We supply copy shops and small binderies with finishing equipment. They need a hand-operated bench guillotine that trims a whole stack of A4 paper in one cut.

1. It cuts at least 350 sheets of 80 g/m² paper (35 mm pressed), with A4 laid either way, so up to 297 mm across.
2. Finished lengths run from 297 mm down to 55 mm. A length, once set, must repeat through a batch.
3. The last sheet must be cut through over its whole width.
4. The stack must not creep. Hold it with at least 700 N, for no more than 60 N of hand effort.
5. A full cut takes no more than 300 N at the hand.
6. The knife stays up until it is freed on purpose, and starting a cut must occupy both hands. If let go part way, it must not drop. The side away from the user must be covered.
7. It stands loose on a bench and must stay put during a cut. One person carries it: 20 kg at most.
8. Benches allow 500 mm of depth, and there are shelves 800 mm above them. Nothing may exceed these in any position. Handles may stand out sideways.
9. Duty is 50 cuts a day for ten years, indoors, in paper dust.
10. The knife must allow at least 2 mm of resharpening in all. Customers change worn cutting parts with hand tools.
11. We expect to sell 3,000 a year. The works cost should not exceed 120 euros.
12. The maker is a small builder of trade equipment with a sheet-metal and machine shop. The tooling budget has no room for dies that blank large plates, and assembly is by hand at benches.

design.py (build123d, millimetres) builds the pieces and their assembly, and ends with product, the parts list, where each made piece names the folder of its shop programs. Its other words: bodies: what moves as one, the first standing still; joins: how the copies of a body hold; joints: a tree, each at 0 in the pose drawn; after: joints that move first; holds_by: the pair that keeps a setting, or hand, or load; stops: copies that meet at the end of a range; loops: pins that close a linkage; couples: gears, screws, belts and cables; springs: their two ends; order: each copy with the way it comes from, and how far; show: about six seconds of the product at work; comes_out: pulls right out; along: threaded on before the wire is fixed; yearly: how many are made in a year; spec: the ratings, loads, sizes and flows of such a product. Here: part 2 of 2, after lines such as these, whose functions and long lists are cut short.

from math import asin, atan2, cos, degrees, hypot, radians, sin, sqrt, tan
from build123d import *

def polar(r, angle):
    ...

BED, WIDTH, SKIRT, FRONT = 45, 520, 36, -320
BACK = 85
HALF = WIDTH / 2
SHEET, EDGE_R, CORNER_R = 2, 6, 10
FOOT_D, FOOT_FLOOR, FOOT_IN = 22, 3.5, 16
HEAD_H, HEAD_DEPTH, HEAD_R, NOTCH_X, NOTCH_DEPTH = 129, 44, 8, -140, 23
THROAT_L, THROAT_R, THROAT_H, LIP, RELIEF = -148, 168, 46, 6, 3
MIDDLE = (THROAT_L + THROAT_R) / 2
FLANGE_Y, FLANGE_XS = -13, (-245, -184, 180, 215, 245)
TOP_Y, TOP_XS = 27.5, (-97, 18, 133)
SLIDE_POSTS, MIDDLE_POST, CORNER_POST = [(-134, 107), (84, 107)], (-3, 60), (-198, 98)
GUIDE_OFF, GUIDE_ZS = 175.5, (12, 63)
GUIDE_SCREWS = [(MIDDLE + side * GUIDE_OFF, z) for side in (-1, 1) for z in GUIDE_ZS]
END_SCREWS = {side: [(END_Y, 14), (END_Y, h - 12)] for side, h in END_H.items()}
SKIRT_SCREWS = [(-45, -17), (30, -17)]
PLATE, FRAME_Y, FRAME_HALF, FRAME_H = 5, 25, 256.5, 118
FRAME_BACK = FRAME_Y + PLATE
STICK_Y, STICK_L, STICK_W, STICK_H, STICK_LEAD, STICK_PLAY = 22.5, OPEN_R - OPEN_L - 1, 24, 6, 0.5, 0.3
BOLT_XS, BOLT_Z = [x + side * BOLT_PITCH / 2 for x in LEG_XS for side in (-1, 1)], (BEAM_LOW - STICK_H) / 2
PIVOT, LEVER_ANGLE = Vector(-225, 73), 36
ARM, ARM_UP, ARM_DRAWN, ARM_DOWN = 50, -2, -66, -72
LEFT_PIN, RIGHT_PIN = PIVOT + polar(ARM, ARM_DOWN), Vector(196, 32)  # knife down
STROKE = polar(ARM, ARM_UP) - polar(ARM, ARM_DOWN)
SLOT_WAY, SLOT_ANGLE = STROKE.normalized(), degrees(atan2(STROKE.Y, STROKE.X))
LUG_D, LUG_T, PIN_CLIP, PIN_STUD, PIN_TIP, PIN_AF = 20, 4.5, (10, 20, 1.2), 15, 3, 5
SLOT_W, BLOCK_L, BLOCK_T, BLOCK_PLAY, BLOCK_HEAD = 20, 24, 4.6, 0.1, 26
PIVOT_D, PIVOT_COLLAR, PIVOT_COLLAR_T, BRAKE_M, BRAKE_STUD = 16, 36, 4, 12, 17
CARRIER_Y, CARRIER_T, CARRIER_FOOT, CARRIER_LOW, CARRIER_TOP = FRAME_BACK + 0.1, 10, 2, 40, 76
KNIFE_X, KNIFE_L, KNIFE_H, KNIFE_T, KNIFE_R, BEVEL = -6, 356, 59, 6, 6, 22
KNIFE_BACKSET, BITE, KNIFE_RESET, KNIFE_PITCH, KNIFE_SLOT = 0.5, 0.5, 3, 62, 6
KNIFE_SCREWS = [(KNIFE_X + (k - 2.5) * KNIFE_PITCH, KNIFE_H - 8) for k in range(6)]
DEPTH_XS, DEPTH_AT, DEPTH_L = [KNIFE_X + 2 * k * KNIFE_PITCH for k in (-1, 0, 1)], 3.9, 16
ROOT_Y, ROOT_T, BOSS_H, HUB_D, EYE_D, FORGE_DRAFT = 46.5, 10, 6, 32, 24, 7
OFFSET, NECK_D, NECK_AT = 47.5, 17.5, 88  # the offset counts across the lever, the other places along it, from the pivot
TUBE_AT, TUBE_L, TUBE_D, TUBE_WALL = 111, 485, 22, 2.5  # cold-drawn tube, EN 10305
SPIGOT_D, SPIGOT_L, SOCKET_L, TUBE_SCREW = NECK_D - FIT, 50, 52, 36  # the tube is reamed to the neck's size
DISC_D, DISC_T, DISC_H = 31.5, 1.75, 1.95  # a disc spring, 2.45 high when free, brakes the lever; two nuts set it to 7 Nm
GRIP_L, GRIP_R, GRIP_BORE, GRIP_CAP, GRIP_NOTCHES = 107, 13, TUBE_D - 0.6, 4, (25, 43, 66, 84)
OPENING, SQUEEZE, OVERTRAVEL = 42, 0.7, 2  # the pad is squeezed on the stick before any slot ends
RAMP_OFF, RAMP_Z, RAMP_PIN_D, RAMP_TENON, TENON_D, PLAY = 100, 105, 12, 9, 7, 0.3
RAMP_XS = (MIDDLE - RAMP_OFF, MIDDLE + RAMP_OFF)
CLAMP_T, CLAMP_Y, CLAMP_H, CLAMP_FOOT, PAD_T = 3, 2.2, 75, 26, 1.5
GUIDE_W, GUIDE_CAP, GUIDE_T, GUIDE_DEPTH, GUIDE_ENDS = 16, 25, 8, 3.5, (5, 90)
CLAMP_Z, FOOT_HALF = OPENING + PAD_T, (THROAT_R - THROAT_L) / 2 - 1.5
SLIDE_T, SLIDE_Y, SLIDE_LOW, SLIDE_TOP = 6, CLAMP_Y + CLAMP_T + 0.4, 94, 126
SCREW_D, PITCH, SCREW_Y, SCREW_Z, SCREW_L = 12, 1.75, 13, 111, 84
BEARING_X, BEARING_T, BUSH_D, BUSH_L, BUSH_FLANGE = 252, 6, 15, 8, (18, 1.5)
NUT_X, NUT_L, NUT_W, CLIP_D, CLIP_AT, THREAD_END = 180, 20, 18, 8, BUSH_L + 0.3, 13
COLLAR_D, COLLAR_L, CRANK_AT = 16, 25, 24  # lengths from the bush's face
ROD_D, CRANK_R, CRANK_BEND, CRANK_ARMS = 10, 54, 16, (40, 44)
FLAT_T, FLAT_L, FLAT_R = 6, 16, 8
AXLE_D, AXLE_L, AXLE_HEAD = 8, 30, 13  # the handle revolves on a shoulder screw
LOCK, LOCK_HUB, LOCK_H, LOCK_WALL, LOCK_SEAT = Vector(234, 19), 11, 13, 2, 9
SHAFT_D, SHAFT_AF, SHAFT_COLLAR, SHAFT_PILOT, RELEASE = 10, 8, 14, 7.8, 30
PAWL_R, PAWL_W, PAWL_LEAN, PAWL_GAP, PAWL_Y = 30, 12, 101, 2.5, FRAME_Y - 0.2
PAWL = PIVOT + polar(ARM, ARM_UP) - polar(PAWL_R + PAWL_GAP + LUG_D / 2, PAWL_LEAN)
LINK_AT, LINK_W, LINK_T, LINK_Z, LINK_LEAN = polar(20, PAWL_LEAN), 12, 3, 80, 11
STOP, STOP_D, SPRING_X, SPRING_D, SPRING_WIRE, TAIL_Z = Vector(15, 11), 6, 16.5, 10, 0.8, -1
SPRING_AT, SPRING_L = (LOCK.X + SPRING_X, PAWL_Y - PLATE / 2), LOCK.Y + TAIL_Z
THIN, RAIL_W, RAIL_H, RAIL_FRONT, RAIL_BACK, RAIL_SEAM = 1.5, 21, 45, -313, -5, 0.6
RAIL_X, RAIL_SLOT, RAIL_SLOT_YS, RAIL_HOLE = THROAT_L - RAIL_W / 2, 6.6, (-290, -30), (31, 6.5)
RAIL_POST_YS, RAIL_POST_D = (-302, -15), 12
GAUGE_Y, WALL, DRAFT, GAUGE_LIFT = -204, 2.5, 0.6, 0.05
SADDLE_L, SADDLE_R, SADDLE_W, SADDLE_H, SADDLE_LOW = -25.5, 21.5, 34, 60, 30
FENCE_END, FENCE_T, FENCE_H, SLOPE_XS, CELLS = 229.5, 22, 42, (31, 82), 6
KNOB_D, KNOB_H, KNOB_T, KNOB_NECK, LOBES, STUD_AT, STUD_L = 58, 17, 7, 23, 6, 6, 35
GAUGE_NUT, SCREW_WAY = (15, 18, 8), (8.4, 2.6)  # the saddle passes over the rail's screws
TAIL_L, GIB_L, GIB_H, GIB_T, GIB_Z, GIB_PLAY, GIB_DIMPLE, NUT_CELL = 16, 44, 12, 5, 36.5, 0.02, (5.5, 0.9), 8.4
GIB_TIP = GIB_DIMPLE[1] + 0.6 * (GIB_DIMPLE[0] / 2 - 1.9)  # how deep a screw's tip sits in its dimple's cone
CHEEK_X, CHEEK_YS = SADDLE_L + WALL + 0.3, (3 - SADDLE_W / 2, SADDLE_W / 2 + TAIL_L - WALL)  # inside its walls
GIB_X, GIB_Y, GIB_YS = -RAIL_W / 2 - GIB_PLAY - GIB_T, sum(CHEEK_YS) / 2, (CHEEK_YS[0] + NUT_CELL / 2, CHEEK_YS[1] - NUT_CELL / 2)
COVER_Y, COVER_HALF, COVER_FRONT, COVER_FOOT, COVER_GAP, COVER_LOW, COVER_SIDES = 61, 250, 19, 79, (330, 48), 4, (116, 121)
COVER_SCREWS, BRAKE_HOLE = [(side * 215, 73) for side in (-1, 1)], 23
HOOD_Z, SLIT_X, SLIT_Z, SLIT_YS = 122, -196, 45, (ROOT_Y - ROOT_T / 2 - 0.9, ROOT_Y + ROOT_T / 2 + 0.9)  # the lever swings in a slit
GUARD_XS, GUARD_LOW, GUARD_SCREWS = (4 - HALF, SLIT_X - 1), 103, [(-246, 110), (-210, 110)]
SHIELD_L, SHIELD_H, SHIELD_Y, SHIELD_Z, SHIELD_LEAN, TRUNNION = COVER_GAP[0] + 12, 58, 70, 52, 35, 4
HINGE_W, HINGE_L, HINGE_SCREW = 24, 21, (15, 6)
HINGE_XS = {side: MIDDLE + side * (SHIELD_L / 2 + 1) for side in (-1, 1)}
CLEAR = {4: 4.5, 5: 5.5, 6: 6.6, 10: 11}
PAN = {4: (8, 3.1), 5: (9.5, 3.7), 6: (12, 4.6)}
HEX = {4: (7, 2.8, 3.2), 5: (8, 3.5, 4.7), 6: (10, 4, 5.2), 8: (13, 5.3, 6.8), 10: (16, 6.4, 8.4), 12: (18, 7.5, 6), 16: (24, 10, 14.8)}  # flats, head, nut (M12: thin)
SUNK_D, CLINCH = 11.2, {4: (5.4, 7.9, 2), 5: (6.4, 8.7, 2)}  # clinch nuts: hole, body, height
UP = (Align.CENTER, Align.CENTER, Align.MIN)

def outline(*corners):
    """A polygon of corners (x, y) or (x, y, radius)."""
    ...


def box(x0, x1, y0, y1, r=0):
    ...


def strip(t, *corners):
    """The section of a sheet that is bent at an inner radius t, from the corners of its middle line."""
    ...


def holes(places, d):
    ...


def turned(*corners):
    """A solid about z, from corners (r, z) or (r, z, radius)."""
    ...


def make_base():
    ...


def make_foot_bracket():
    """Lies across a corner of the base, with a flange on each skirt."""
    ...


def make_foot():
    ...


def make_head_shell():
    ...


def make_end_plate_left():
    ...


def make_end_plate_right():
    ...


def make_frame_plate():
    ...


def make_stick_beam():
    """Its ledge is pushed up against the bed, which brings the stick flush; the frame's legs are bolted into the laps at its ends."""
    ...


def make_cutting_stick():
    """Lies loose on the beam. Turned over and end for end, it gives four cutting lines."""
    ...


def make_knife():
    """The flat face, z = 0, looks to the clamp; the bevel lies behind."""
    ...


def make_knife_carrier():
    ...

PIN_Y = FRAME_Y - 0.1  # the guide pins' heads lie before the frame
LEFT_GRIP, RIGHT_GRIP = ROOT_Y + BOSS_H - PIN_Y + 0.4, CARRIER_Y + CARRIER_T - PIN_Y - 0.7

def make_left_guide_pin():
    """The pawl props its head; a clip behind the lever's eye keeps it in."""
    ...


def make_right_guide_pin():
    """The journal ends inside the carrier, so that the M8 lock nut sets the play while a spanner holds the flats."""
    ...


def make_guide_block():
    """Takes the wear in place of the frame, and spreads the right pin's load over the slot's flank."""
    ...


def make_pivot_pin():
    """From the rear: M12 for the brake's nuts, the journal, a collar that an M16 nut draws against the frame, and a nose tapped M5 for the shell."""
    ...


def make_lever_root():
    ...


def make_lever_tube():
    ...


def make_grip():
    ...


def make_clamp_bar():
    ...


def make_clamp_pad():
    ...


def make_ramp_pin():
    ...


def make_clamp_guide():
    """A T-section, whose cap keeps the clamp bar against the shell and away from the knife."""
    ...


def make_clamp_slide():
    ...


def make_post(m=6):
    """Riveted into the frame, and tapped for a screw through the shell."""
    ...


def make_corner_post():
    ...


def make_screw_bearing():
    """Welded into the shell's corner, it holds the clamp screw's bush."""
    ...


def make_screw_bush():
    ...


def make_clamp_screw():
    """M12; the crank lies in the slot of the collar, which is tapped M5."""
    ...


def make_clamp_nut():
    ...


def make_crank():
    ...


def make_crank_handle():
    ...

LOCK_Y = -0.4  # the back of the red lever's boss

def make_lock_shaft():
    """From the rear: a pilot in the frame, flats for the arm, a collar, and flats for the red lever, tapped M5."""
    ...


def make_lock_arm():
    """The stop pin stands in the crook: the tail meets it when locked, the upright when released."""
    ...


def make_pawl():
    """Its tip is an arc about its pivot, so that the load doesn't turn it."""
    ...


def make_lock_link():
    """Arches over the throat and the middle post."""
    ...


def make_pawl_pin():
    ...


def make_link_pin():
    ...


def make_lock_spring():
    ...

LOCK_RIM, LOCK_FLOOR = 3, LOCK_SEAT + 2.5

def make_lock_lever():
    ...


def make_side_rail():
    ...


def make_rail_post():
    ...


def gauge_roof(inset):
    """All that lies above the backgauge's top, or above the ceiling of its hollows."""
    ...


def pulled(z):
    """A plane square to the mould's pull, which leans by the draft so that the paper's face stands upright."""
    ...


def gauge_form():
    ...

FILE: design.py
def gauge_moulding():
    lean, y, cell = tan(radians(DRAFT)), SADDLE_W / 2 - WALL, (FENCE_END - SADDLE_R) / CELLS
    x, left = RAIL_W / 2 + GIB_PLAY + (RAIL_H - 2 * THIN) * lean, -RAIL_W / 2 - 1  # the cheeks' feet
    f, (a, b), (w, h) = SADDLE_W / 2 - FENCE_T + WALL, CHEEK_YS, SCREW_WAY
    with BuildPart() as hollows:  # cored from below
        with BuildSketch(pulled(-0.5)):
            add(box(-x, x - 1, -y, y))
            add(outline((x + 2, -y, 1), (SADDLE_R - WALL, -y, 1), (SADDLE_R - WALL, f, 3), (SADDLE_R + cell - 1.5, f, 1), (SADDLE_R + cell - 1.5, y, 1), (x + 2, y, 1)))
            for k in range(1, CELLS):
                add(box(SADDLE_R + k * cell, SADDLE_R + (k + 1) * cell - (WALL if k == CELLS - 1 else 1.5), f, y, 1))
        extrude(amount=SADDLE_H, taper=DRAFT)
        with BuildSketch(pulled(SADDLE_LOW - 1)):  # the left cheek's end cells hold the gib's nuts
            for y0, y1 in ((a, a + NUT_CELL), (a + NUT_CELL + 1.5, b - NUT_CELL - 1.5), (b - NUT_CELL, b)):
                add(box(CHEEK_X, left - 2, y0, y1))
        extrude(amount=SADDLE_H - SADDLE_LOW, taper=DRAFT)
        with BuildSketch(pulled(SADDLE_LOW - 1)):
            add(box(GIB_X - 0.5, 0, a, b))
        extrude(amount=GIB_H + 2.5, taper=DRAFT)
        add(gauge_roof(WALL), mode=Mode.SUBTRACT)
        with Locations(pulled(RAIL_H - 0.5)):
            Cone(6, 6.2, SADDLE_H - RAIL_H, align=UP, mode=Mode.SUBTRACT)
        with BuildSketch(pulled(RAIL_H - 0.5)):  # two ribs press on the rail's lips
            with GridLocations(RAIL_W / 2, 0, 2, 1):
                Rectangle(1.8, SADDLE_W)
        extrude(amount=SADDLE_H - RAIL_H, taper=-DRAFT, mode=Mode.SUBTRACT)
    with BuildPart() as gauge:
        add(gauge_form())
        add(hollows.part, mode=Mode.SUBTRACT)
        with BuildSketch(Plane.XZ):
            add(outline((2 * SADDLE_L, 0), (x, 0), (x - RAIL_H * lean, RAIL_H, 1.5), (w / 2, RAIL_H), (w / 2 - 0.5, RAIL_H + h), (0.5 - w / 2, RAIL_H + h), (-w / 2, RAIL_H),
                        (left + (RAIL_H - SADDLE_LOW) * lean, RAIL_H), (left, SADDLE_LOW), (2 * SADDLE_L, SADDLE_LOW)))
        extrude(amount=SADDLE_W, both=True, mode=Mode.SUBTRACT)
        with Locations(pulled(RAIL_H)):
            Cone(3.6, 3.4, SADDLE_H - RAIL_H + 1, align=UP, mode=Mode.SUBTRACT)
    return gauge.part


def make_backgauge():
    with BuildPart() as gauge:
        add(gauge_moulding())
        with Locations([Plane.YZ * Pos(y, GIB_Z, SADDLE_L) for y in GIB_YS]):
            Cylinder(CLEAR[5] / 2, 2 * WALL, align=UP, mode=Mode.SUBTRACT)
    return gauge.part


def make_gib():
    """The tips of its two screws sit in dimples."""
    r, depth = GIB_DIMPLE[0] / 2, GIB_DIMPLE[1]
    with BuildPart() as gib:
        Box(GIB_H, GIB_L, GIB_T, align=UP)
        with Locations([(0, at - GIB_Y) for at in GIB_YS]):
            add(turned((0, 0), (r, 0), (r, depth), (0, depth + 0.6 * r)), mode=Mode.SUBTRACT)
    return gib.part


def knob_form():
    r, n, low, mid = KNOB_D / 2, KNOB_NECK / 2, KNOB_H - KNOB_T, KNOB_H - KNOB_T / 2
    with BuildPart() as knob:
        add(turned((0, 0), (n - 0.3, 0), (n, low, 2), (r - 0.5, low + 0.5, 2), (r, mid), (r - 0.5, KNOB_H, 2), (r - 5, KNOB_H, 3), (r - 9, KNOB_H - 1, 3), (0, KNOB_H - 1)))
        with PolarLocations(r + 4, LOBES):
            add(turned((0, low - 1), (7, low - 1), (6, mid), (7, KNOB_H + 1), (0, KNOB_H + 1)), mode=Mode.SUBTRACT)
    return knob.part


def make_gauge_knob():
    stud = make_hex_bolt(6, STUD_L)
    with BuildPart() as knob:
        add(knob_form())
        with Locations((0, 0, STUD_AT)):
            add(stud, mode=Mode.SUBTRACT)
    return knob.part


def make_gauge_nut():
    with BuildPart() as nut:
        Box(*GAUGE_NUT, align=UP)
        Hole(6 / 2)  # M6
    return nut.part


GAP_XS = [MIDDLE + side * COVER_GAP[0] / 2 for side in (-1, 1)]
HINGE_SCREWS = [(x + side * HINGE_SCREW[0], SHIELD_Z + way * HINGE_SCREW[1]) for side, x in HINGE_XS.items() for way in (-1, 1)]
COVER_FLANGES = {  # the axis it runs along, its outer face, the way to there, and its stretches: from, to, and the y that they reach
    "feet": ("x", 0, -1, [(-COVER_HALF, GAP_XS[0], COVER_FOOT), (GAP_XS[1], COVER_HALF, COVER_FOOT)]),
    "top": ("x", HEAD_H - SHEET, 1, [(NOTCH_X, COVER_HALF, COVER_FRONT)]),
    "hood": ("x", HOOD_Z, 1, [(-COVER_HALF - 3, SLIT_X, SLIT_YS[1]), (SLIT_X, NOTCH_X - RELIEF, FRAME_Y - 1)]),
    "left": ("z", -HALF, -1, [(COVER_LOW, SLIT_Z, SLIT_YS[0] + 0.5), (SLIT_Z, COVER_SIDES[0], SLIT_YS[1])]),
    "right": ("z", HALF, 1, [(COVER_LOW, COVER_SIDES[1], HEAD_DEPTH + 0.5)])}


def flange_line(face, way, reach):
    """From a point in the cover's wall round the bend to the flange's edge."""
    at, y = face - way * THIN / 2, COVER_Y + THIN / 2
    return [(at - way * 4 * THIN, y), (at, y), (at, reach)]


def cover_wall():
    x, (left, right) = HALF - 3 * THIN, COVER_SIDES
    with BuildSketch() as wall:
        add(outline((-x, COVER_LOW), (GAP_XS[0], COVER_LOW), (GAP_XS[0], COVER_GAP[1], 4), (GAP_XS[1], COVER_GAP[1], 4), (GAP_XS[1], COVER_LOW),
                    (x, COVER_LOW), (x, right), (NOTCH_X, right), (NOTCH_X, left), (-x, left)))
        holes(HINGE_SCREWS, CLEAR[4])
        holes([PIVOT], BRAKE_HOLE)
    return wall.sketch


def make_rear_cover():
    """Closes the head's back, top and ends, but for the paper's window and the lever's slit."""
    with BuildPart() as cover:
        with BuildSketch(Plane.XZ.offset(-COVER_Y)):
            add(cover_wall())
        extrude(amount=THIN, dir=(0, 1, 0))
        for axis, face, way, stretches in COVER_FLANGES.values():
            for start, end, reach in stretches:
                with BuildSketch(Plane.ZY.offset(-end) if axis == "x" else Plane.XY.offset(start)):
                    add(strip(THIN, *flange_line(face, way, reach)))
                extrude(amount=end - start)
        with Locations(COVER_SCREWS):
            Hole(CLEAR[4] / 2)
        with Locations([(x, TOP_Y) for x in TOP_XS]):
            Hole(CLINCH[4][0] / 2)
    return cover.part


def guard_line():
    y, z = FRAME_BACK + THIN / 2, HOOD_Z - THIN / 2
    return [(y, GUARD_LOW), (y, z), (SLIT_YS[0], z)]


def make_finger_guard():
    """The front edge of the lever's slit."""
    with BuildPart() as guard:
        with BuildSketch(Plane.YZ.offset(GUARD_XS[0])):
            add(strip(THIN, *guard_line()))
        extrude(amount=GUARD_XS[1] - GUARD_XS[0])
        with Locations([Plane.XZ * Pos(at) for at in GUARD_SCREWS]):
            Hole(CLEAR[4] / 2)
    return guard.part


HINGE_AT = SHIELD_Y - COVER_Y - THIN


def make_shield_hinge():
    with BuildPart() as hinge:
        with BuildSketch(Plane.XZ):
            add(strip(SHEET, (HINGE_L, SHEET / 2), (SHEET / 2, SHEET / 2), (SHEET / 2, HINGE_AT + 7)))
        extrude(amount=HINGE_W / 2, both=True)
        with Locations([(HINGE_SCREW[0], way * HINGE_SCREW[1]) for way in (-1, 1)]):
            Hole(CLEAR[4] / 2)
        with Locations(Plane.YZ * Pos(0, HINGE_AT)):
            Hole((TRUNNION + 0.5) / 2)
    return hinge.part


def make_knife_shield():
    """Leans outward, so that a stack drawn back can't wedge under it; its two cheeks close the sides and rest on the cover."""
    cheek = [Vector(HINGE_AT, z - SHIELD_Z).rotate(Axis.Z, SHIELD_LEAN) for z in (SHIELD_Z - 8, COVER_LOW)]
    with BuildPart() as cheeks:
        with BuildSketch():
            with GridLocations(SHIELD_L - 6, 0, 2, 1):
                Rectangle(2, 3 * SHIELD_H)
        extrude(amount=SHIELD_H, taper=0.5)
        with BuildSketch(Plane.ZY):
            add(outline((0, -1), *[(p.X, p.Y) for p in cheek], (0, 1 - SHIELD_H)))
        extrude(amount=SHIELD_L, both=True, mode=Mode.INTERSECT)
    with BuildPart() as shield:
        with BuildSketch():
            add(outline((-SHIELD_L / 2, -SHIELD_H, 1), (SHIELD_L / 2, -SHIELD_H, 1), (SHIELD_L / 2, 0), (-SHIELD_L / 2, 0)))
        extrude(amount=WALL / 2, both=True)
        Cylinder(TRUNNION / 2, SHIELD_L + 10, rotation=(0, 90, 0))
        add(cheeks.part)
    return shield.part

def make_pan_screw(d, length):
    head, h = PAN[d]
    with BuildPart() as screw:
        add(turned((0, -length), (d / 2 - 0.4, -length), (d / 2, 0.4 - length), (d / 2, 0), (head / 2, 0), (head / 2, 0.5 * h, 0.3 * h), (0.3 * head, h), (0, h)))
        with BuildSketch(Plane.XY.offset(h)):
            Rectangle(0.55 * head, 0.13 * head)
            Rectangle(0.13 * head, 0.55 * head)
        extrude(amount=-0.6 * h, mode=Mode.SUBTRACT)
    return screw.part


def make_socket_screw(key, *profile):
    with BuildPart() as screw:
        add(turned(*profile))
        with BuildSketch(Plane.XY.offset(profile[-1][1])):
            RegularPolygon(key / 2, 6, major_radius=False)
        extrude(amount=-0.6 * key, mode=Mode.SUBTRACT)
    return screw.part


def make_set_screw(length):  # M5
    return make_socket_screw(2.5, (0, -length), (1.9, -length), (2.5, 0.6 - length), (2.5, 0), (0, 0))


def make_hex_bolt(d, length):
    with BuildPart() as bolt:
        with BuildSketch():
            RegularPolygon(HEX[d][0] / 2, 6, major_radius=False)
        extrude(amount=HEX[d][1])
        with Locations((0, 0, -length)):
            Cylinder(d / 2, length, align=UP)
    return bolt.part


def make_nut(d, insert=0):
    with BuildPart() as nut:
        with BuildSketch():
            RegularPolygon(HEX[d][0] / 2, 6, major_radius=False)
        extrude(amount=HEX[d][2])
        Cylinder(0.45 * HEX[d][0], HEX[d][2] + insert, align=UP)
        Hole(d / 2)
    return nut.part


def make_clinch_nut(d):
    hole, body, h = CLINCH[d]
    return turned((d / 2, -0.9), (hole / 2, -0.9), (hole / 2, 0), (body / 2, 0), (body / 2, h), (d / 2, h))


def make_washer(bore, d, t, gap=0):
    with BuildPart() as washer:
        with BuildSketch():
            Circle(d / 2)
            Circle(bore / 2, mode=Mode.SUBTRACT)
            if gap:
                Rectangle(d, gap, align=(Align.MIN, Align.CENTER), mode=Mode.SUBTRACT)
        extrude(amount=t)
    return washer.part


def facing(way, x, y, z, turn=0):
    """A place whose z looks that way; z counts from the bed."""
    tilt = {"up": (0, 0), "down": (180, 0), "front": (90, 0), "rear": (-90, 0), "right": (0, 90), "left": (0, -90)}[way]
    return Location((x, y, BED + z), (*tilt, turn))


def point(p, y):
    return [p.X, y, BED + p.Y]


LEFT_NOW, SPAN = PIVOT + polar(ARM, ARM_DRAWN), RIGHT_PIN - LEFT_PIN
ALONG = (LEFT_NOW - RIGHT_PIN).dot(SLOT_WAY)
RIGHT_NOW = RIGHT_PIN + SLOT_WAY * (ALONG + sqrt(SPAN.length ** 2 - (LEFT_NOW - RIGHT_PIN).length ** 2 + ALONG ** 2))
KNIFE_TILT = degrees(atan2((RIGHT_NOW - LEFT_NOW).Y, (RIGHT_NOW - LEFT_NOW).X) - atan2(SPAN.Y, SPAN.X))
FEET = [(side * (HALF - FOOT_IN), y) for side, y in ((-1, FRONT + FOOT_IN), (1, FRONT + FOOT_IN), (1, BACK - FOOT_IN), (-1, BACK - FOOT_IN))]

if __name__ == "__main__":
    bed = facing("up", 0, 0, 0)
    lever = facing("front", PIVOT.X, ROOT_Y, PIVOT.Y, LEVER_ANGLE)
    tube = lever * Pos(TUBE_AT, OFFSET)
    knife = facing("front", LEFT_NOW.X, CARRIER_Y, LEFT_NOW.Y, KNIFE_TILT) * Pos(-LEFT_PIN)
    left, right = (facing("rear", p.X, PIN_Y, p.Y) for p in (LEFT_NOW, RIGHT_NOW))
    knife_screws = [knife * Location((x, z - BITE, -CARRIER_T), (180, 0, 0)) for x, z in KNIFE_SCREWS]
    spindle = facing("right", BEARING_X, SCREW_Y, SCREW_Z)
    crank = facing("front", BEARING_X + CRANK_AT, SCREW_Y, SCREW_Z)
    handle = crank * Location((CRANK_ARMS[1], -CRANK_R, 0), (0, 90, 0))
    lock = facing("front", LOCK.X, 0, LOCK.Y)
    ends = {side: Plane((side * HALF, 0, BED), (0, side, 0), (side, 0, 0)).location for side in (-1, 1)}
    brake = facing("rear", PIVOT.X, ROOT_Y + BOSS_H, PIVOT.Y)
    gauge = facing("up", RAIL_X, GAUGE_Y, 0)
    gib_screws = [gauge * Location((0, y, GIB_Z), (0, 90, 0)) for y in GIB_YS]
    flip = Rot(180, 0, 0)

    foot_bracket, foot, post, guide, ramp_pin = make_foot_bracket(), make_foot(), make_post(), make_clamp_guide(), make_ramp_pin()
    rail_post, hinge, link_pin, depth_screw, gib_screw = make_rail_post(), make_shield_hinge(), make_link_pin(), make_set_screw(DEPTH_L), make_set_screw(10)
    m4x8, m4x10, m4x12, m5x10, m5x12, m6x12 = (make_pan_screw(*size) for size in ((4, 8), (4, 10), (4, 12), (5, 10), (5, 12), (6, 12)))
    sunk = make_socket_screw(3, (0, -10), (2.5, -10), (2.5, -3.1), (SUNK_D / 2, 0), (0, 0))
    button = make_socket_screw(2.5, (0, -10), (2, -10), (2, 0), (3.8, 0), (3.8, 0.6, 0.8), (1.6, 2.2), (0, 2.2))
    leg_bolt, nut4, nut5, gib_nut, thin_nut = make_hex_bolt(10, 25), make_nut(4, 1.8), make_nut(5), make_nut(5, 1.5), make_nut(BRAKE_M)
    clinch4, clinch, washer5, washer10 = make_clinch_nut(4), make_clinch_nut(5), make_washer(5.3, 10, 1), make_washer(10.5, 20, 2)

    assembly = Compound(children=[
        bed * make_base(),  # Base-1
        *[facing("up", x, y, -SKIRT, 90 * k) * foot_bracket for k, (x, y) in enumerate(FEET)],  # Foot bracket
        *[Pos(x, y) * foot for x, y in FEET],  # Foot
        *[facing("down", x, y, -SKIRT - FOOT_FLOOR) * m4x12 for x, y in FEET],  # Foot screw
        *[facing("up", x, y, SHEET - SKIRT) * nut4 for x, y in FEET],  # Foot nut
        bed * make_stick_beam(),  # Stick beam-1
        facing("up", MIDDLE, STICK_Y, -STICK_H) * make_cutting_stick(),  # Cutting stick-1
        facing("front", 0, FRAME_BACK, 0) * make_frame_plate(),  # Frame plate-1
        *[facing("rear", x, FRAME_BACK, BOLT_Z) * washer10 for x in BOLT_XS],  # Leg washer
        *[facing("rear", x, FRAME_BACK + 2, BOLT_Z) * leg_bolt for x in BOLT_XS],  # Leg bolt
        bed * make_finger_guard(),  # Finger guard-1
        *[facing("rear", x, FRAME_BACK + THIN, z) * m4x8 for x, z in GUARD_SCREWS],  # Guard screw
        facing("front", PIVOT.X, FRAME_BACK, PIVOT.Y) * make_pivot_pin(),  # Pivot pin-1
        facing("front", PIVOT.X, FRAME_Y, PIVOT.Y) * make_washer(17, 30, 3),  # Pivot washer-1
        facing("front", PIVOT.X, FRAME_Y - 3, PIVOT.Y) * make_nut(PIVOT_D),  # Pivot nut-1
        brake * turned((DISC_D / 2, 0), (DISC_D / 2, DISC_T), (8.15, DISC_H), (8.15, DISC_H - DISC_T)),  # Disc spring-1
        brake * Pos(Z=DISC_H) * make_washer(13, 24, 2.5),  # Brake washer-1
        *[brake * Pos(Z=DISC_H + 2.5 + k * HEX[BRAKE_M][2]) * thin_nut for k in range(2)],  # Brake nut
        lever * make_lever_root(),  # Lever root-1
        tube * make_lever_tube(),  # Lever tube-1
        tube * Pos(TUBE_SCREW, 0, -TUBE_D / 2) * flip * m5x12,  # Tube screw-1
        tube * Location((TUBE_L + GRIP_CAP - GRIP_L, 0, 0), (0, 90, 0)) * make_grip(),  # Grip-1
        knife * make_knife_carrier(),  # Knife carrier-1
        knife * Pos(0, -BITE, -KNIFE_BACKSET) * make_knife(),  # Knife-1
        *[knife * Location((x, KNIFE_H - BITE + DEPTH_L, -DEPTH_AT), (-90, 0, 0)) * depth_screw for x in DEPTH_XS],  # Depth screw
        *[place * washer5 for place in knife_screws],  # Knife washer
        *[place * Pos(Z=1) * m5x10 for place in knife_screws],  # Knife screw
        left * make_left_guide_pin(),  # Left guide pin-1
        left * Pos(Z=LEFT_GRIP) * make_washer(*PIN_CLIP, 8.5),  # Pin clip-1
        right * make_right_guide_pin(),  # Right guide pin-1
        facing("front", RIGHT_NOW.X, FRAME_Y + (PLATE + BLOCK_T) / 2, RIGHT_NOW.Y, SLOT_ANGLE) * make_guide_block(),  # Guide block-1
        right * Pos(Z=RIGHT_GRIP + 0.8) * make_washer(8.4, 21, 4),  # Guide washer-1
        right * Pos(Z=RIGHT_GRIP + 4.8) * make_nut(8, 2.4),  # Guide nut-1
        facing("front", 0, 0, 0) * make_head_shell(),  # Head shell-1
        bed * Plane.YZ.offset(BEARING_X - BUSH_FLANGE[1] - BEARING_T).location * make_screw_bearing(),  # Screw bearing-1
        spindle * make_screw_bush(),  # Screw bush-1
        *[facing("rear", x, FRAME_Y, z) * post for x, z in (*SLIDE_POSTS, MIDDLE_POST)],  # Post
        facing("rear", CORNER_POST[0], FRAME_Y, CORNER_POST[1]) * make_corner_post(),  # Corner post-1
        *[facing("front", x, 0, z) * m6x12 for x, z in (*SLIDE_POSTS, MIDDLE_POST)],  # Post screw
        facing("front", CORNER_POST[0], 0, CORNER_POST[1]) * m5x12,  # Corner screw-1
        facing("front", PIVOT.X, 0, PIVOT.Y) * m5x10,  # Pivot screw-1
        *[facing("up", x, FLANGE_Y, SHEET) * m5x12 for x in FLANGE_XS],  # Flange screw
        *[facing("down", x, FLANGE_Y, -SHEET) * nut5 for x in FLANGE_XS],  # Flange nut
        ends[-1] * make_end_plate_left(),  # Left end plate-1
        ends[1] * make_end_plate_right(),  # Right end plate-1
        *[ends[side] * Pos(side * y, z, PLATE) * sunk for side in ends for y, z in END_SCREWS[side] + SKIRT_SCREWS],  # End screw
        *[ends[side] * Pos(side * y, z, -SHEET) * flip * clinch for side in ends for y, z in END_SCREWS[side] + SKIRT_SCREWS],  # Clinch nut
        *[facing("front", MIDDLE + side * GUIDE_OFF, SHEET + GUIDE_T, 0) * guide for side in (-1, 1)],  # Clamp guide
        *[facing("front", x, 0, z) * m4x8 for x, z in GUIDE_SCREWS],  # Guide screw
        facing("front", MIDDLE, CLAMP_Y, CLAMP_Z) * make_clamp_bar(),  # Clamp bar-1
        facing("up", MIDDLE, CLAMP_Y + CLAMP_T + CLAMP_FOOT / 2, OPENING) * make_clamp_pad(),  # Clamp pad-1
        *[facing("front", x, CLAMP_Y + CLAMP_T, RAMP_Z) * ramp_pin for x in RAMP_XS],  # Ramp pin
        facing("front", 0, SLIDE_Y + SLIDE_T, 0) * make_clamp_slide(),  # Clamp slide-1
        facing("right", NUT_X, SCREW_Y, SCREW_Z) * make_clamp_nut(),  # Clamp nut-1
        spindle * make_clamp_screw(),  # Clamp screw-1
        facing("left", BEARING_X - CLIP_AT, SCREW_Y, SCREW_Z, -90) * make_washer(CLIP_D, 16, 1, 7),  # Clip-1
        crank * make_crank(),  # Crank-1
        handle * make_crank_handle(),  # Crank handle-1
        handle * make_socket_screw(4, (0, -11), (3, -11), (3, 0), (AXLE_D / 2, 0), (AXLE_D / 2, AXLE_L), (AXLE_HEAD / 2, AXLE_L), (AXLE_HEAD / 2, AXLE_L + 5.5), (0, AXLE_L + 5.5)),  # Handle screw-1
        spindle * Pos(Z=CRANK_AT + FLAT_T / 2) * m5x12,  # Crank screw-1
        lock * Pos(Z=-FRAME_BACK) * make_lock_shaft(),  # Lock shaft-1
        lock * Pos(Z=-PAWL_Y) * make_lock_arm(),  # Lock arm-1
        facing("front", PAWL.X, PAWL_Y, PAWL.Y) * make_pawl(),  # Pawl-1
        facing("rear", PAWL.X, FRAME_Y, PAWL.Y) * make_pawl_pin(),  # Pawl pin-1
        facing("front", 0, PAWL_Y - PLATE - PLAY, 0) * make_lock_link(),  # Lock link-1
        *[facing("rear", p.X, PAWL_Y - PLATE, p.Y) * link_pin for p in (PAWL + LINK_AT, LOCK + LINK_AT)],  # Link pin
        lock * Pos(Z=-LOCK_Y) * make_lock_lever(),  # Lock lever-1
        lock * Pos(Z=LOCK_FLOOR - LOCK_Y) * make_washer(5.3, 15, 1.2),  # Lock washer-1
        lock * Pos(Z=LOCK_FLOOR - LOCK_Y + 1.2) * m5x10,  # Lock screw-1
        lock * Pos(STOP.X, STOP.Y, -FRAME_BACK + 0.5) * Cylinder(STOP_D / 2, 10, align=UP),  # Stop pin-1
        facing("up", *SPRING_AT, 0) * make_lock_spring(),  # Lock spring-1
        facing("up", *SPRING_AT, 0) * m4x10,  # Spring screw-1
        facing("down", *SPRING_AT, -SHEET, 30) * nut4,  # Spring nut-1
        facing("up", RAIL_X, 0, 0) * make_side_rail(),  # Side rail-1
        *[facing("up", RAIL_X, y, 0) * rail_post for y in RAIL_POST_YS],  # Rail post
        *[facing("up", RAIL_X, y, RAIL_H) * button for y in RAIL_POST_YS],  # Rail screw
        *[facing("down", RAIL_X, y, -SHEET) * m4x12 for y in RAIL_POST_YS],  # Rail post screw
        gauge * make_backgauge(),  # Backgauge-1
        gauge * Location((GIB_X, GIB_Y, GIB_Z), (0, 90, 0)) * make_gib(),  # Gib-1
        *[place * Pos(Z=CHEEK_X + 0.1) * gib_nut for place in gib_screws],  # Gib nut
        *[place * Pos(Z=GIB_X + GIB_TIP - 10) * flip * gib_screw for place in gib_screws],  # Gib screw
        facing("up", RAIL_X, GAUGE_Y, RAIL_H - THIN - GAUGE_NUT[2]) * make_gauge_nut(),  # Gauge nut-1
        facing("up", RAIL_X, GAUGE_Y, SADDLE_H) * make_gauge_knob(),  # Gauge knob-1
        facing("up", RAIL_X, GAUGE_Y, SADDLE_H + STUD_AT) * make_hex_bolt(6, STUD_L),  # Knob stud-1
        bed * make_rear_cover(),  # Rear cover-1
        *[facing("up", x, TOP_Y, HEAD_H) * m4x8 for x in TOP_XS],  # Top screw
        *[facing("down", x, TOP_Y, HEAD_H - SHEET - THIN) * clinch4 for x in TOP_XS],  # Top nut
        *[facing("up", x, y, THIN) * m4x8 for x, y in COVER_SCREWS],  # Cover screw
        *[facing("down", x, y, -SHEET) * clinch4 for x, y in COVER_SCREWS],  # Cover nut
        *[facing("rear", x, COVER_Y + THIN, SHIELD_Z, 180 * (side < 0)) * hinge for side, x in HINGE_XS.items()],  # Shield hinge
        *[facing("front", x, COVER_Y, z) * button for x, z in HINGE_SCREWS],  # Hinge screw
        *[facing("rear", x, COVER_Y + THIN + SHEET, z) * nut4 for x, z in HINGE_SCREWS],  # Hinge nut
        facing("front", MIDDLE, SHIELD_Y, SHIELD_Z) * Rot(SHIELD_LEAN, 0, 0) * make_knife_shield(),  # Knife shield-1
    ])


def copies(name, count):
    return [f"{name}-{k + 1}" for k in range(count)]


def put(what, way=None, travel=40, **more):
    return {"put": [what] if isinstance(what, str) else what, **({"from": way, "travel": travel} if way else {}), **more}


def group(name, *steps):
    return {"group": name, "steps": steps}


def thread(d, pitch, start, end, male=False):
    return {"male": male, "d": d, "pitch": pitch, "from": start, "to": end}


WHITE, BLACK, DARK, ZINC, PLASTIC = "white paint", "black paint", "blackened steel", "zinc steel", "black plastic"

DC01, S235, S355, FREE, CASE = "steel DC01", "mild steel S235", "structural steel S355", "free-cutting steel 11SMnPb30", "case-hardening steel 16MnCr5"
MADE = {
    "Base": (DC01, WHITE), "Foot bracket": (DC01, WHITE), "Foot": ("rubber", "black rubber"), "Head shell": (DC01, WHITE),
    "Left end plate": (S235, BLACK), "Right end plate": (S235, BLACK), "Frame plate": (S355, DARK), "Post": (S355, ZINC),
    "Stick beam": (S235, ZINC), "Finger guard": (DC01, WHITE), "Gib": ("acetal (POM)", PLASTIC), "Guide block": ("phosphor bronze", "bronze"),
    "Cutting stick": ("PVC", "#b8322e plastic"), "Knife": ("tool steel O1", "steel"), "Knife carrier": ("structural steel S460", DARK),
    "Left guide pin": (CASE, DARK), "Right guide pin": (CASE, DARK), "Pivot pin": (CASE, DARK),
    "Lever root": ("alloy steel 42CrMo4", BLACK), "Lever tube": (S355, BLACK), "Grip": ("TPE", "black rubber"),
    "Clamp bar": (S355, DARK), "Clamp pad": ("rubber", "black rubber"), "Ramp pin": (CASE, DARK), "Clamp guide": (S235, ZINC),
    "Clamp slide": ("wear steel 450 HB", DARK), "Clamp screw": ("steel C45", ZINC), "Clamp nut": ("brass C360", "brass"),
    "Crank": (S355, BLACK), "Crank handle": ("PP", PLASTIC), "Lock shaft": (FREE, ZINC), "Pawl": ("steel C45", DARK),
    "Lock spring": ("spring steel", "steel"), "Lock lever": ("ABS", "#a01820 plastic"), "Side rail": (DC01, WHITE),
    "Rail post": (FREE, DARK), "Backgauge": ("ABS", PLASTIC), "Gauge knob": ("bakelite", PLASTIC), "Gauge nut": (S235, ZINC),
    "Rear cover": (DC01, WHITE), "Shield hinge": (DC01, ZINC), "Knife shield": ("PC", "clear #6aa8dc plastic"),
    "Corner post": (S355, ZINC), "Screw bearing": (S355, WHITE), "Lock arm": (S235, ZINC),
    "Lock link": (S235, ZINC), "Pawl pin": (S355, ZINC), "Link pin": (S235, ZINC)}
EXTRA = {
    "Clamp screw": {"threads": [thread(SCREW_D, PITCH, [0, 0, -SCREW_L], [0, 0, -THREAD_END], male=True)]},
    "Clamp nut": {"threads": [thread(SCREW_D, PITCH, [0, 0, -NUT_L / 2], [0, 0, NUT_L / 2])]},
    "Gauge nut": {"threads": [thread(6, 1, [0, 0, 0], [0, 0, GAUGE_NUT[2]])]},
    **{name: {"set": True} for name in ("Ramp pin", "Post", "Corner post", "Pawl pin", "Link pin")}, "Rail screw": {"finish": ZINC}}
BOUGHT = {  # the pivot nut and the tube, knife, depth, crank, handle and lock screws go in with thread locker
    "ISO7045 M4x8": ["Guide screw", "Guard screw", "Top screw", "Cover screw"], "ISO7045 M4x10": ["Spring screw"], "ISO7045 M4x12": ["Foot screw", "Rail post screw"],
    "ISO7045 M5x10": ["Pivot screw", "Lock screw", "Knife screw"], "ISO7045 M5x12": ["Tube screw", "Flange screw", "Crank screw", "Corner screw"],
    "ISO7045 M6x12": ["Post screw"], "ISO7380 M4x10": ["Rail screw", "Hinge screw"], "ISO10642 M5x10": ["End screw"],
    "ISO4026 M5x10": ["Gib screw"], "ISO4026 M5x16": ["Depth screw"], "ISO4017 M6x35": ["Knob stud"], "ISO4017 M10x25": ["Leg bolt"],
    "ISO7089 M5": ["Knife washer"], "ISO7089 M10": ["Leg washer"], "ISO7089 M12": ["Brake washer"], "ISO7089 M16": ["Pivot washer"],
    "ISO4032 M5": ["Flange nut"], "ISO4032 M16": ["Pivot nut"], "ISO4035 M12": ["Brake nut"],
    "ISO10511 M4": ["Foot nut", "Spring nut", "Hinge nut"], "ISO7040 M5": ["Gib nut"], "ISO7040 M8": ["Guide nut"],
    "CLINCH M4": ["Top nut", "Cover nut"], "CLINCH M5": ["Clinch nut"], "DIN6799 8": ["Clip"], "DIN6799 10": ["Pin clip"], "ISO2338 6x10": ["Stop pin"]}
X, Y, Z, NX, NY, NZ = [1, 0, 0], [0, 1, 0], [0, 0, 1], [-1, 0, 0], [0, -1, 0], [0, 0, -1]
ALONG_LEVER = [cos(radians(LEVER_ANGLE)), 0, sin(radians(LEVER_ANGLE))]
KNIFE_UP = [-sin(radians(KNIFE_TILT)), 0, cos(radians(KNIFE_TILT))]
CLINCH_NUTS = copies("Clinch nut", 8)  # at each end, two in the shell and two in the skirt
LIFT, TURNS = [ARM_DOWN - ARM_DRAWN, ARM_UP - ARM_DRAWN], 360 * (OPENING + SQUEEZE) / PITCH
BLOCK_RANGE = [end - (RIGHT_NOW - RIGHT_PIN).length for end in (0, STROKE.length)]
GAUGE_RANGE = [RAIL_POST_YS[0] + (RAIL_POST_D + GAUGE_NUT[1]) / 2 - GAUGE_Y, -SADDLE_W / 2 - TAIL_L - GAUGE_Y]  # cuts of 300 down to 47
LINK_Y, KNOB_TURNS = PAWL_Y - PLATE - PLAY - LINK_T / 2, RAIL_H - THIN - (SADDLE_H + STUD_AT - STUD_L)
SHIELD_OPEN = 180 - SHIELD_LEAN + degrees(asin(HINGE_AT / hypot(SHIELD_H, WALL / 2)) - atan2(WALL / 2, SHIELD_H))

product = {
    "name": "Stack paper cutter",
    "yearly": 3000,
    "pieces": {
        **{name: {"folder": name.lower().replace(" ", "_"), "material": material, "finish": finish, **EXTRA.get(name, {})} for name, (material, finish) in MADE.items()},
        **{name: {"bought": size, **EXTRA.get(name, {})} for size, names in BOUGHT.items() for name in names},
        "Handle screw": {"bought": "shoulder screw ISO 7379, 8 x 30, M6", "material": "steel", "finish": DARK, "grams": 19,
                         "threads": [thread(6, 1, [0, 0, 0], [0, 0, -11], male=True)]},
        "Disc spring": {"bought": "disc spring DIN 2093 A31.5, 31.5 x 16.3 x 1.75, 3700 N as fitted", "material": "spring steel", "finish": DARK, "grams": 7.8},
        "Screw bush": {"bought": "flanged sintered bronze bush ISO 2795, 12 x 15 x 8, flange 18 x 1.5", "material": "sintered bronze", "finish": "bronze", "grams": 4},
        "Guide washer": {"bought": "heavy washer DIN 7349, 8.4 x 21 x 4", "material": "steel", "finish": ZINC, "grams": 9},
        "Lock washer": {"bought": "wide washer DIN 9021, 5.3 x 15 x 1.2", "material": "steel", "finish": ZINC, "grams": 1.5}},
    "bodies": {
        "frame": ["Base-1"],
        "lever": ["Lever root-1", "Lever tube-1", "Tube screw-1", "Grip-1"],
        "knife": ["Knife carrier-1", "Knife-1", *copies("Knife washer", 6), *copies("Knife screw", 6), *copies("Depth screw", 3), "Left guide pin-1",
                  "Pin clip-1", "Right guide pin-1", "Guide washer-1", "Guide nut-1"],
        "block": ["Guide block-1"],
        "crank": ["Clamp screw-1", "Clip-1", "Crank-1", "Crank screw-1", "Handle screw-1"],
        "handle": ["Crank handle-1"],
        "slide": ["Clamp slide-1", "Clamp nut-1"],
        "clamp": ["Clamp bar-1", "Clamp pad-1", *copies("Ramp pin", 2)],
        "lock": ["Lock shaft-1", "Lock arm-1", "Link pin-2", "Lock lever-1", "Lock washer-1", "Lock screw-1"],
        "link": ["Lock link-1"],
        "pawl": ["Pawl-1", "Link pin-1"],
        "gauge": ["Backgauge-1", "Gib-1", *copies("Gib nut", 2), *copies("Gib screw", 2)],
        "nut": ["Gauge nut-1"],
        "knob": ["Gauge knob-1", "Knob stud-1"],
        "shield": ["Knife shield-1"]},
    "joins": [
        *[[bracket, "Base-1", "weld"] for bracket in copies("Foot bracket", 4)],  # spot welds
        ["Screw bearing-1", "Head shell-1", "weld"],  # fillet welds along face and top
        *[[pin, "Clamp bar-1", "stake"] for pin in copies("Ramp pin", 2)],
        *[[pin, "Frame plate-1", "stake"] for pin in (*copies("Post", 3), "Corner post-1", "Pawl pin-1")],
        ["Link pin-1", "Pawl-1", "stake"], ["Link pin-2", "Lock arm-1", "stake"],
        *[[nut, "Rear cover-1", "press"] for nut in copies("Top nut", 3)], *[[nut, "Base-1", "press"] for nut in copies("Cover nut", 2)],
        ["Screw bush-1", "Screw bearing-1", "press"], ["Cutting stick-1", "Stick beam-1", "rests"],
        *[[nut, "Head shell-1" if k % 4 < 2 else "Base-1", "press"] for k, nut in enumerate(CLINCH_NUTS)],
        ["Clamp pad-1", "Clamp bar-1", "glue"], ["Grip-1", "Lever tube-1", "press"],
        ["Stop pin-1", "Frame plate-1", "press"], ["Gauge knob-1", "Knob stud-1", "overmould"]],
    "joints": [
        {"name": "lock", "type": "hinge", "on": "frame", "moves": "lock", "at": point(LOCK, FRAME_Y + PLATE / 2), "axis": Y, "range": [0, RELEASE]},
        {"name": "link", "type": "hinge", "on": "lock", "moves": "link", "at": point(LOCK + LINK_AT, LINK_Y), "axis": Y},
        {"name": "pawl", "type": "hinge", "on": "frame", "moves": "pawl", "at": point(PAWL, PAWL_Y - PLATE / 2), "axis": Y},
        {"name": "lever", "type": "hinge", "on": "frame", "moves": "lever", "at": point(PIVOT, ROOT_Y), "axis": NY, "range": LIFT,
         "after": {"lock": RELEASE}, "holds_by": ["Disc spring-1", "Lever root-1"]},
        {"name": "knife", "type": "hinge", "on": "lever", "moves": "knife", "at": point(LEFT_NOW, ROOT_Y), "axis": NY},
        {"name": "block", "type": "slide", "on": "frame", "moves": "block", "at": point(RIGHT_NOW, FRAME_Y + PLATE / 2), "axis": [SLOT_WAY.X, 0, SLOT_WAY.Y],
         "range": BLOCK_RANGE, "after": {"lock": RELEASE}},
        {"name": "crank", "type": "hinge", "on": "frame", "moves": "crank", "at": [BEARING_X - BUSH_L / 2, SCREW_Y, BED + SCREW_Z], "axis": NX, "range": [0, TURNS],
         "holds_by": ["Clamp screw-1", "Clamp nut-1"]},  # they are not pressed together: the thread locks itself
        {"name": "handle", "type": "hinge", "on": "crank", "moves": "handle", "at": [BEARING_X + CRANK_AT + CRANK_ARMS[1] + AXLE_L / 2, SCREW_Y, BED + SCREW_Z - CRANK_R], "axis": X},
        {"name": "slide", "type": "slide", "on": "frame", "moves": "slide", "at": [NUT_X, SCREW_Y, BED + SCREW_Z], "axis": X, "range": [0, OPENING + SQUEEZE]},
        {"name": "clamp", "type": "slide", "on": "frame", "moves": "clamp", "at": [MIDDLE, CLAMP_Y, BED + RAMP_Z], "axis": NZ, "range": [0, OPENING + SQUEEZE]},
        {"name": "gauge", "type": "slide", "on": "frame", "moves": "gauge", "at": [RAIL_X, GAUGE_Y, BED + RAIL_H], "axis": Y, "range": GAUGE_RANGE,
         "after": {"knob": 360}, "holds_by": ["Gauge nut-1", "Side rail-1"]},
        {"name": "nut", "type": "slide", "on": "gauge", "moves": "nut", "at": [RAIL_X, GAUGE_Y, BED + RAIL_H], "axis": NZ, "range": [0, 1],
         "after": {"knob": 360}, "holds_by": ["Gauge knob-1", "Backgauge-1"]},
        {"name": "knob", "type": "screw", "on": "nut", "moves": "knob", "at": [RAIL_X, GAUGE_Y, BED + SADDLE_H], "axis": Z, "pitch": 1, "range": [0, 360 * KNOB_TURNS],
         "comes_out": True},
        {"name": "shield", "type": "hinge", "on": "frame", "moves": "shield", "at": [MIDDLE, SHIELD_Y, BED + SHIELD_Z], "axis": X, "range": [0, SHIELD_OPEN], "holds_by": "hand"}],
    "loops": [
        {"between": ["link", "pawl"], "at": point(PAWL + LINK_AT, LINK_Y), "axis": Y},
        {"between": ["knife", "block"], "at": point(RIGHT_NOW, FRAME_Y + PLATE / 2), "axis": Y},
        {"between": ["slide", "clamp"], "type": "slot", "at": [RAMP_XS[1], SLIDE_Y + SLIDE_T / 2, BED + RAMP_Z], "axis": Y, "along": [1, 0, 1]}],
    "couples": [{"follows": "slide", "drive": "crank", "ratio": PITCH / 360, "between": ["Clamp nut-1", "Clamp screw-1"]}],
    "stops": [
        *[{"joint": "lever", "at": end, "between": ["Left guide pin-1", "Frame plate-1"]} for end in LIFT],
        *[{"joint": "lock", "at": end, "between": ["Lock arm-1", "Stop pin-1"]} for end in (0, RELEASE)],
        {"joint": "crank", "at": 0, "between": ["Clamp slide-1", "Post-1"]}, {"joint": "crank", "at": TURNS, "between": ["Clamp pad-1", "Cutting stick-1"]},
        {"joint": "gauge", "at": GAUGE_RANGE[0], "between": ["Gauge nut-1", "Rail post-1"]}, {"joint": "gauge", "at": GAUGE_RANGE[1], "between": ["Backgauge-1", "Head shell-1"]},
        *[{"joint": "shield", "at": end, "between": ["Knife shield-1", "Rear cover-1"]} for end in (0, SHIELD_OPEN)]],
    "springs": [{"copy": "Lock spring-1", "from": ["frame", [*SPRING_AT, BED]], "to": ["lock", [*SPRING_AT, BED + SPRING_L]]}],
    "order": [
        put("Base-1"), put(copies("Foot bracket", 4), NZ), put(CLINCH_NUTS[2:4], X, 10), put(CLINCH_NUTS[6:], NX, 10), put(copies("Cover nut", 2), NZ, 10),
        put(copies("Foot", 4), NZ), put(copies("Foot screw", 4), NZ),
        *[put(copies("Foot nut", 4)[k:k + 2], path=[[0, 0, 8], [0, y, 0], [0, 0, -40]]) for k, y in ((0, 30), (2, -30))],
        put("Spring screw-1", Z), put("Spring nut-1", NZ, 10), put("Lock spring-1", Z),
        group("knife", put("Knife carrier-1"), put("Knife-1", NY), put(copies("Knife washer", 6), Y), put(copies("Knife screw", 6), Y),
              put(copies("Depth screw", 3), KNIFE_UP, 30)),
        group("latch", put("Lock link-1"), put(["Pawl-1", "Lock arm-1"], Y), put(copies("Link pin", 2), NY)),
        group("clamp", put("Clamp bar-1"), put(copies("Ramp pin", 2), Y), put("Clamp pad-1", NZ)),
        group("shell", put("Head shell-1"), put("Screw bearing-1", Y, 60), put("Screw bush-1", X, 30), put(CLINCH_NUTS[:2], X, 10), put(CLINCH_NUTS[4:6], NX, 10),
              put("@clamp", Y, 60), put(copies("Clamp guide", 2), Y, 60), put(copies("Guide screw", 4), NY),
              put("Clamp slide-1", Y, 60), put("Clamp nut-1", Y, 60), put("Clamp screw-1", X, 100), put("Clip-1", Y, 60)),
        group("head", put("Frame plate-1"), put([*copies("Post", 3), "Corner post-1", "Stop pin-1"], NY), put("@latch", NY), put("Pawl pin-1", NY),
              put("Finger guard-1", Y), put(copies("Guard screw", 2), Y), put("Pivot pin-1", Y, 60), put("Pivot washer-1", NY), put("Pivot nut-1", NY),
              put("@knife", Y, 60), put("Guide block-1", NY), put("Right guide pin-1", NY, 60), put("Guide washer-1", Y), put("Guide nut-1", Y),
              put("Lever root-1", Y, 60), put("Disc spring-1", Y), put("Brake washer-1", Y), put("Brake nut-1", Y), put("Brake nut-2", Y),
              put("Left guide pin-1", NY, 60), put("Pin clip-1", NX), put("Lock shaft-1", NY),
              put("@shell", NY, 70), put([*copies("Post screw", 3), "Corner screw-1", "Pivot screw-1"], NY)),
        put("@head", Z, 60), group("support", put("Stick beam-1"), put("Cutting stick-1", Z)), put("@support", NZ, 60),
        put(copies("Leg washer", 4), path=[[0, 5, 0], [0, 0, -40]]), put(copies("Leg bolt", 4), path=[[0, 28, 0], [0, 0, -40]]),
        put(copies("Flange screw", 5), Z, 20), put(copies("Flange nut", 5), NZ), put("Lock lever-1", NY), put("Lock washer-1", NY), put("Lock screw-1", NY),
        put("Left end plate-1", NX), put(copies("End screw", 8)[:4], NX), put("Right end plate-1", X), put(copies("End screw", 8)[4:], X),
        group("crank", put("Crank-1"), put("Crank handle-1", X), put("Handle screw-1", X, 50)), put("@crank", X), put("Crank screw-1", X),
        put(copies("Rail post", 2), Z), put(copies("Rail post screw", 2), NZ),
        group("knob", put("Knob stud-1"), put("Gauge knob-1", Z)),
        group("gauge", put("Backgauge-1"), put(copies("Gib nut", 2), NZ), put("Gib-1", NZ, 50), put(copies("Gib screw", 2), NX, 20)),
        group("rail", put("Side rail-1"), put("Gauge nut-1", NZ, 50), put("@gauge", Z, 50), put("@knob", Z)),
        put("@rail", Z, 140), put(copies("Rail screw", 2), Z),
        group("cover", put("Rear cover-1"), put(copies("Top nut", 3), NZ, 10), put("Knife shield-1", Y, 60), put("Shield hinge-1", NX), put("Shield hinge-2", X),
              put(copies("Hinge screw", 4), NY), put(copies("Hinge nut", 4), Y)),
        put("@cover", Y, 70), put(copies("Top screw", 3) + copies("Cover screw", 2), Z),
        group("tube", put("Lever tube-1"), put("Grip-1", ALONG_LEVER, 110)), put("@tube", ALONG_LEVER, 60), put("Tube screw-1", Y)],
    "spec": {
        "size": [625, 425, None], "grams": 18000,
        "work": [{"drive": "crank", "by": "hand", "out": "clamp", "travel": OPENING, "newtons": 700}],
        "loads": [{"joint": "lever", "newtons": 350}, {"joint": "crank", "newtons": 120}]},
    "show": [
        {"move": {"lock": RELEASE}, "seconds": 0.3}, {"move": {"lever": LIFT[1]}, "seconds": 1}, {"move": {"lock": 0}, "seconds": 0.3},
        {"move": {"knob": 360, "nut": 1}, "seconds": 0.4}, {"move": {"gauge": 68}, "seconds": 0.6}, {"move": {"knob": 0, "nut": 0}, "seconds": 0.4},
        {"move": {"crank": TURNS}, "seconds": 2.2}, {"move": {"lock": RELEASE}, "seconds": 0.3}, {"move": {"lever": LIFT[0]}, "seconds": 1.2}],
}
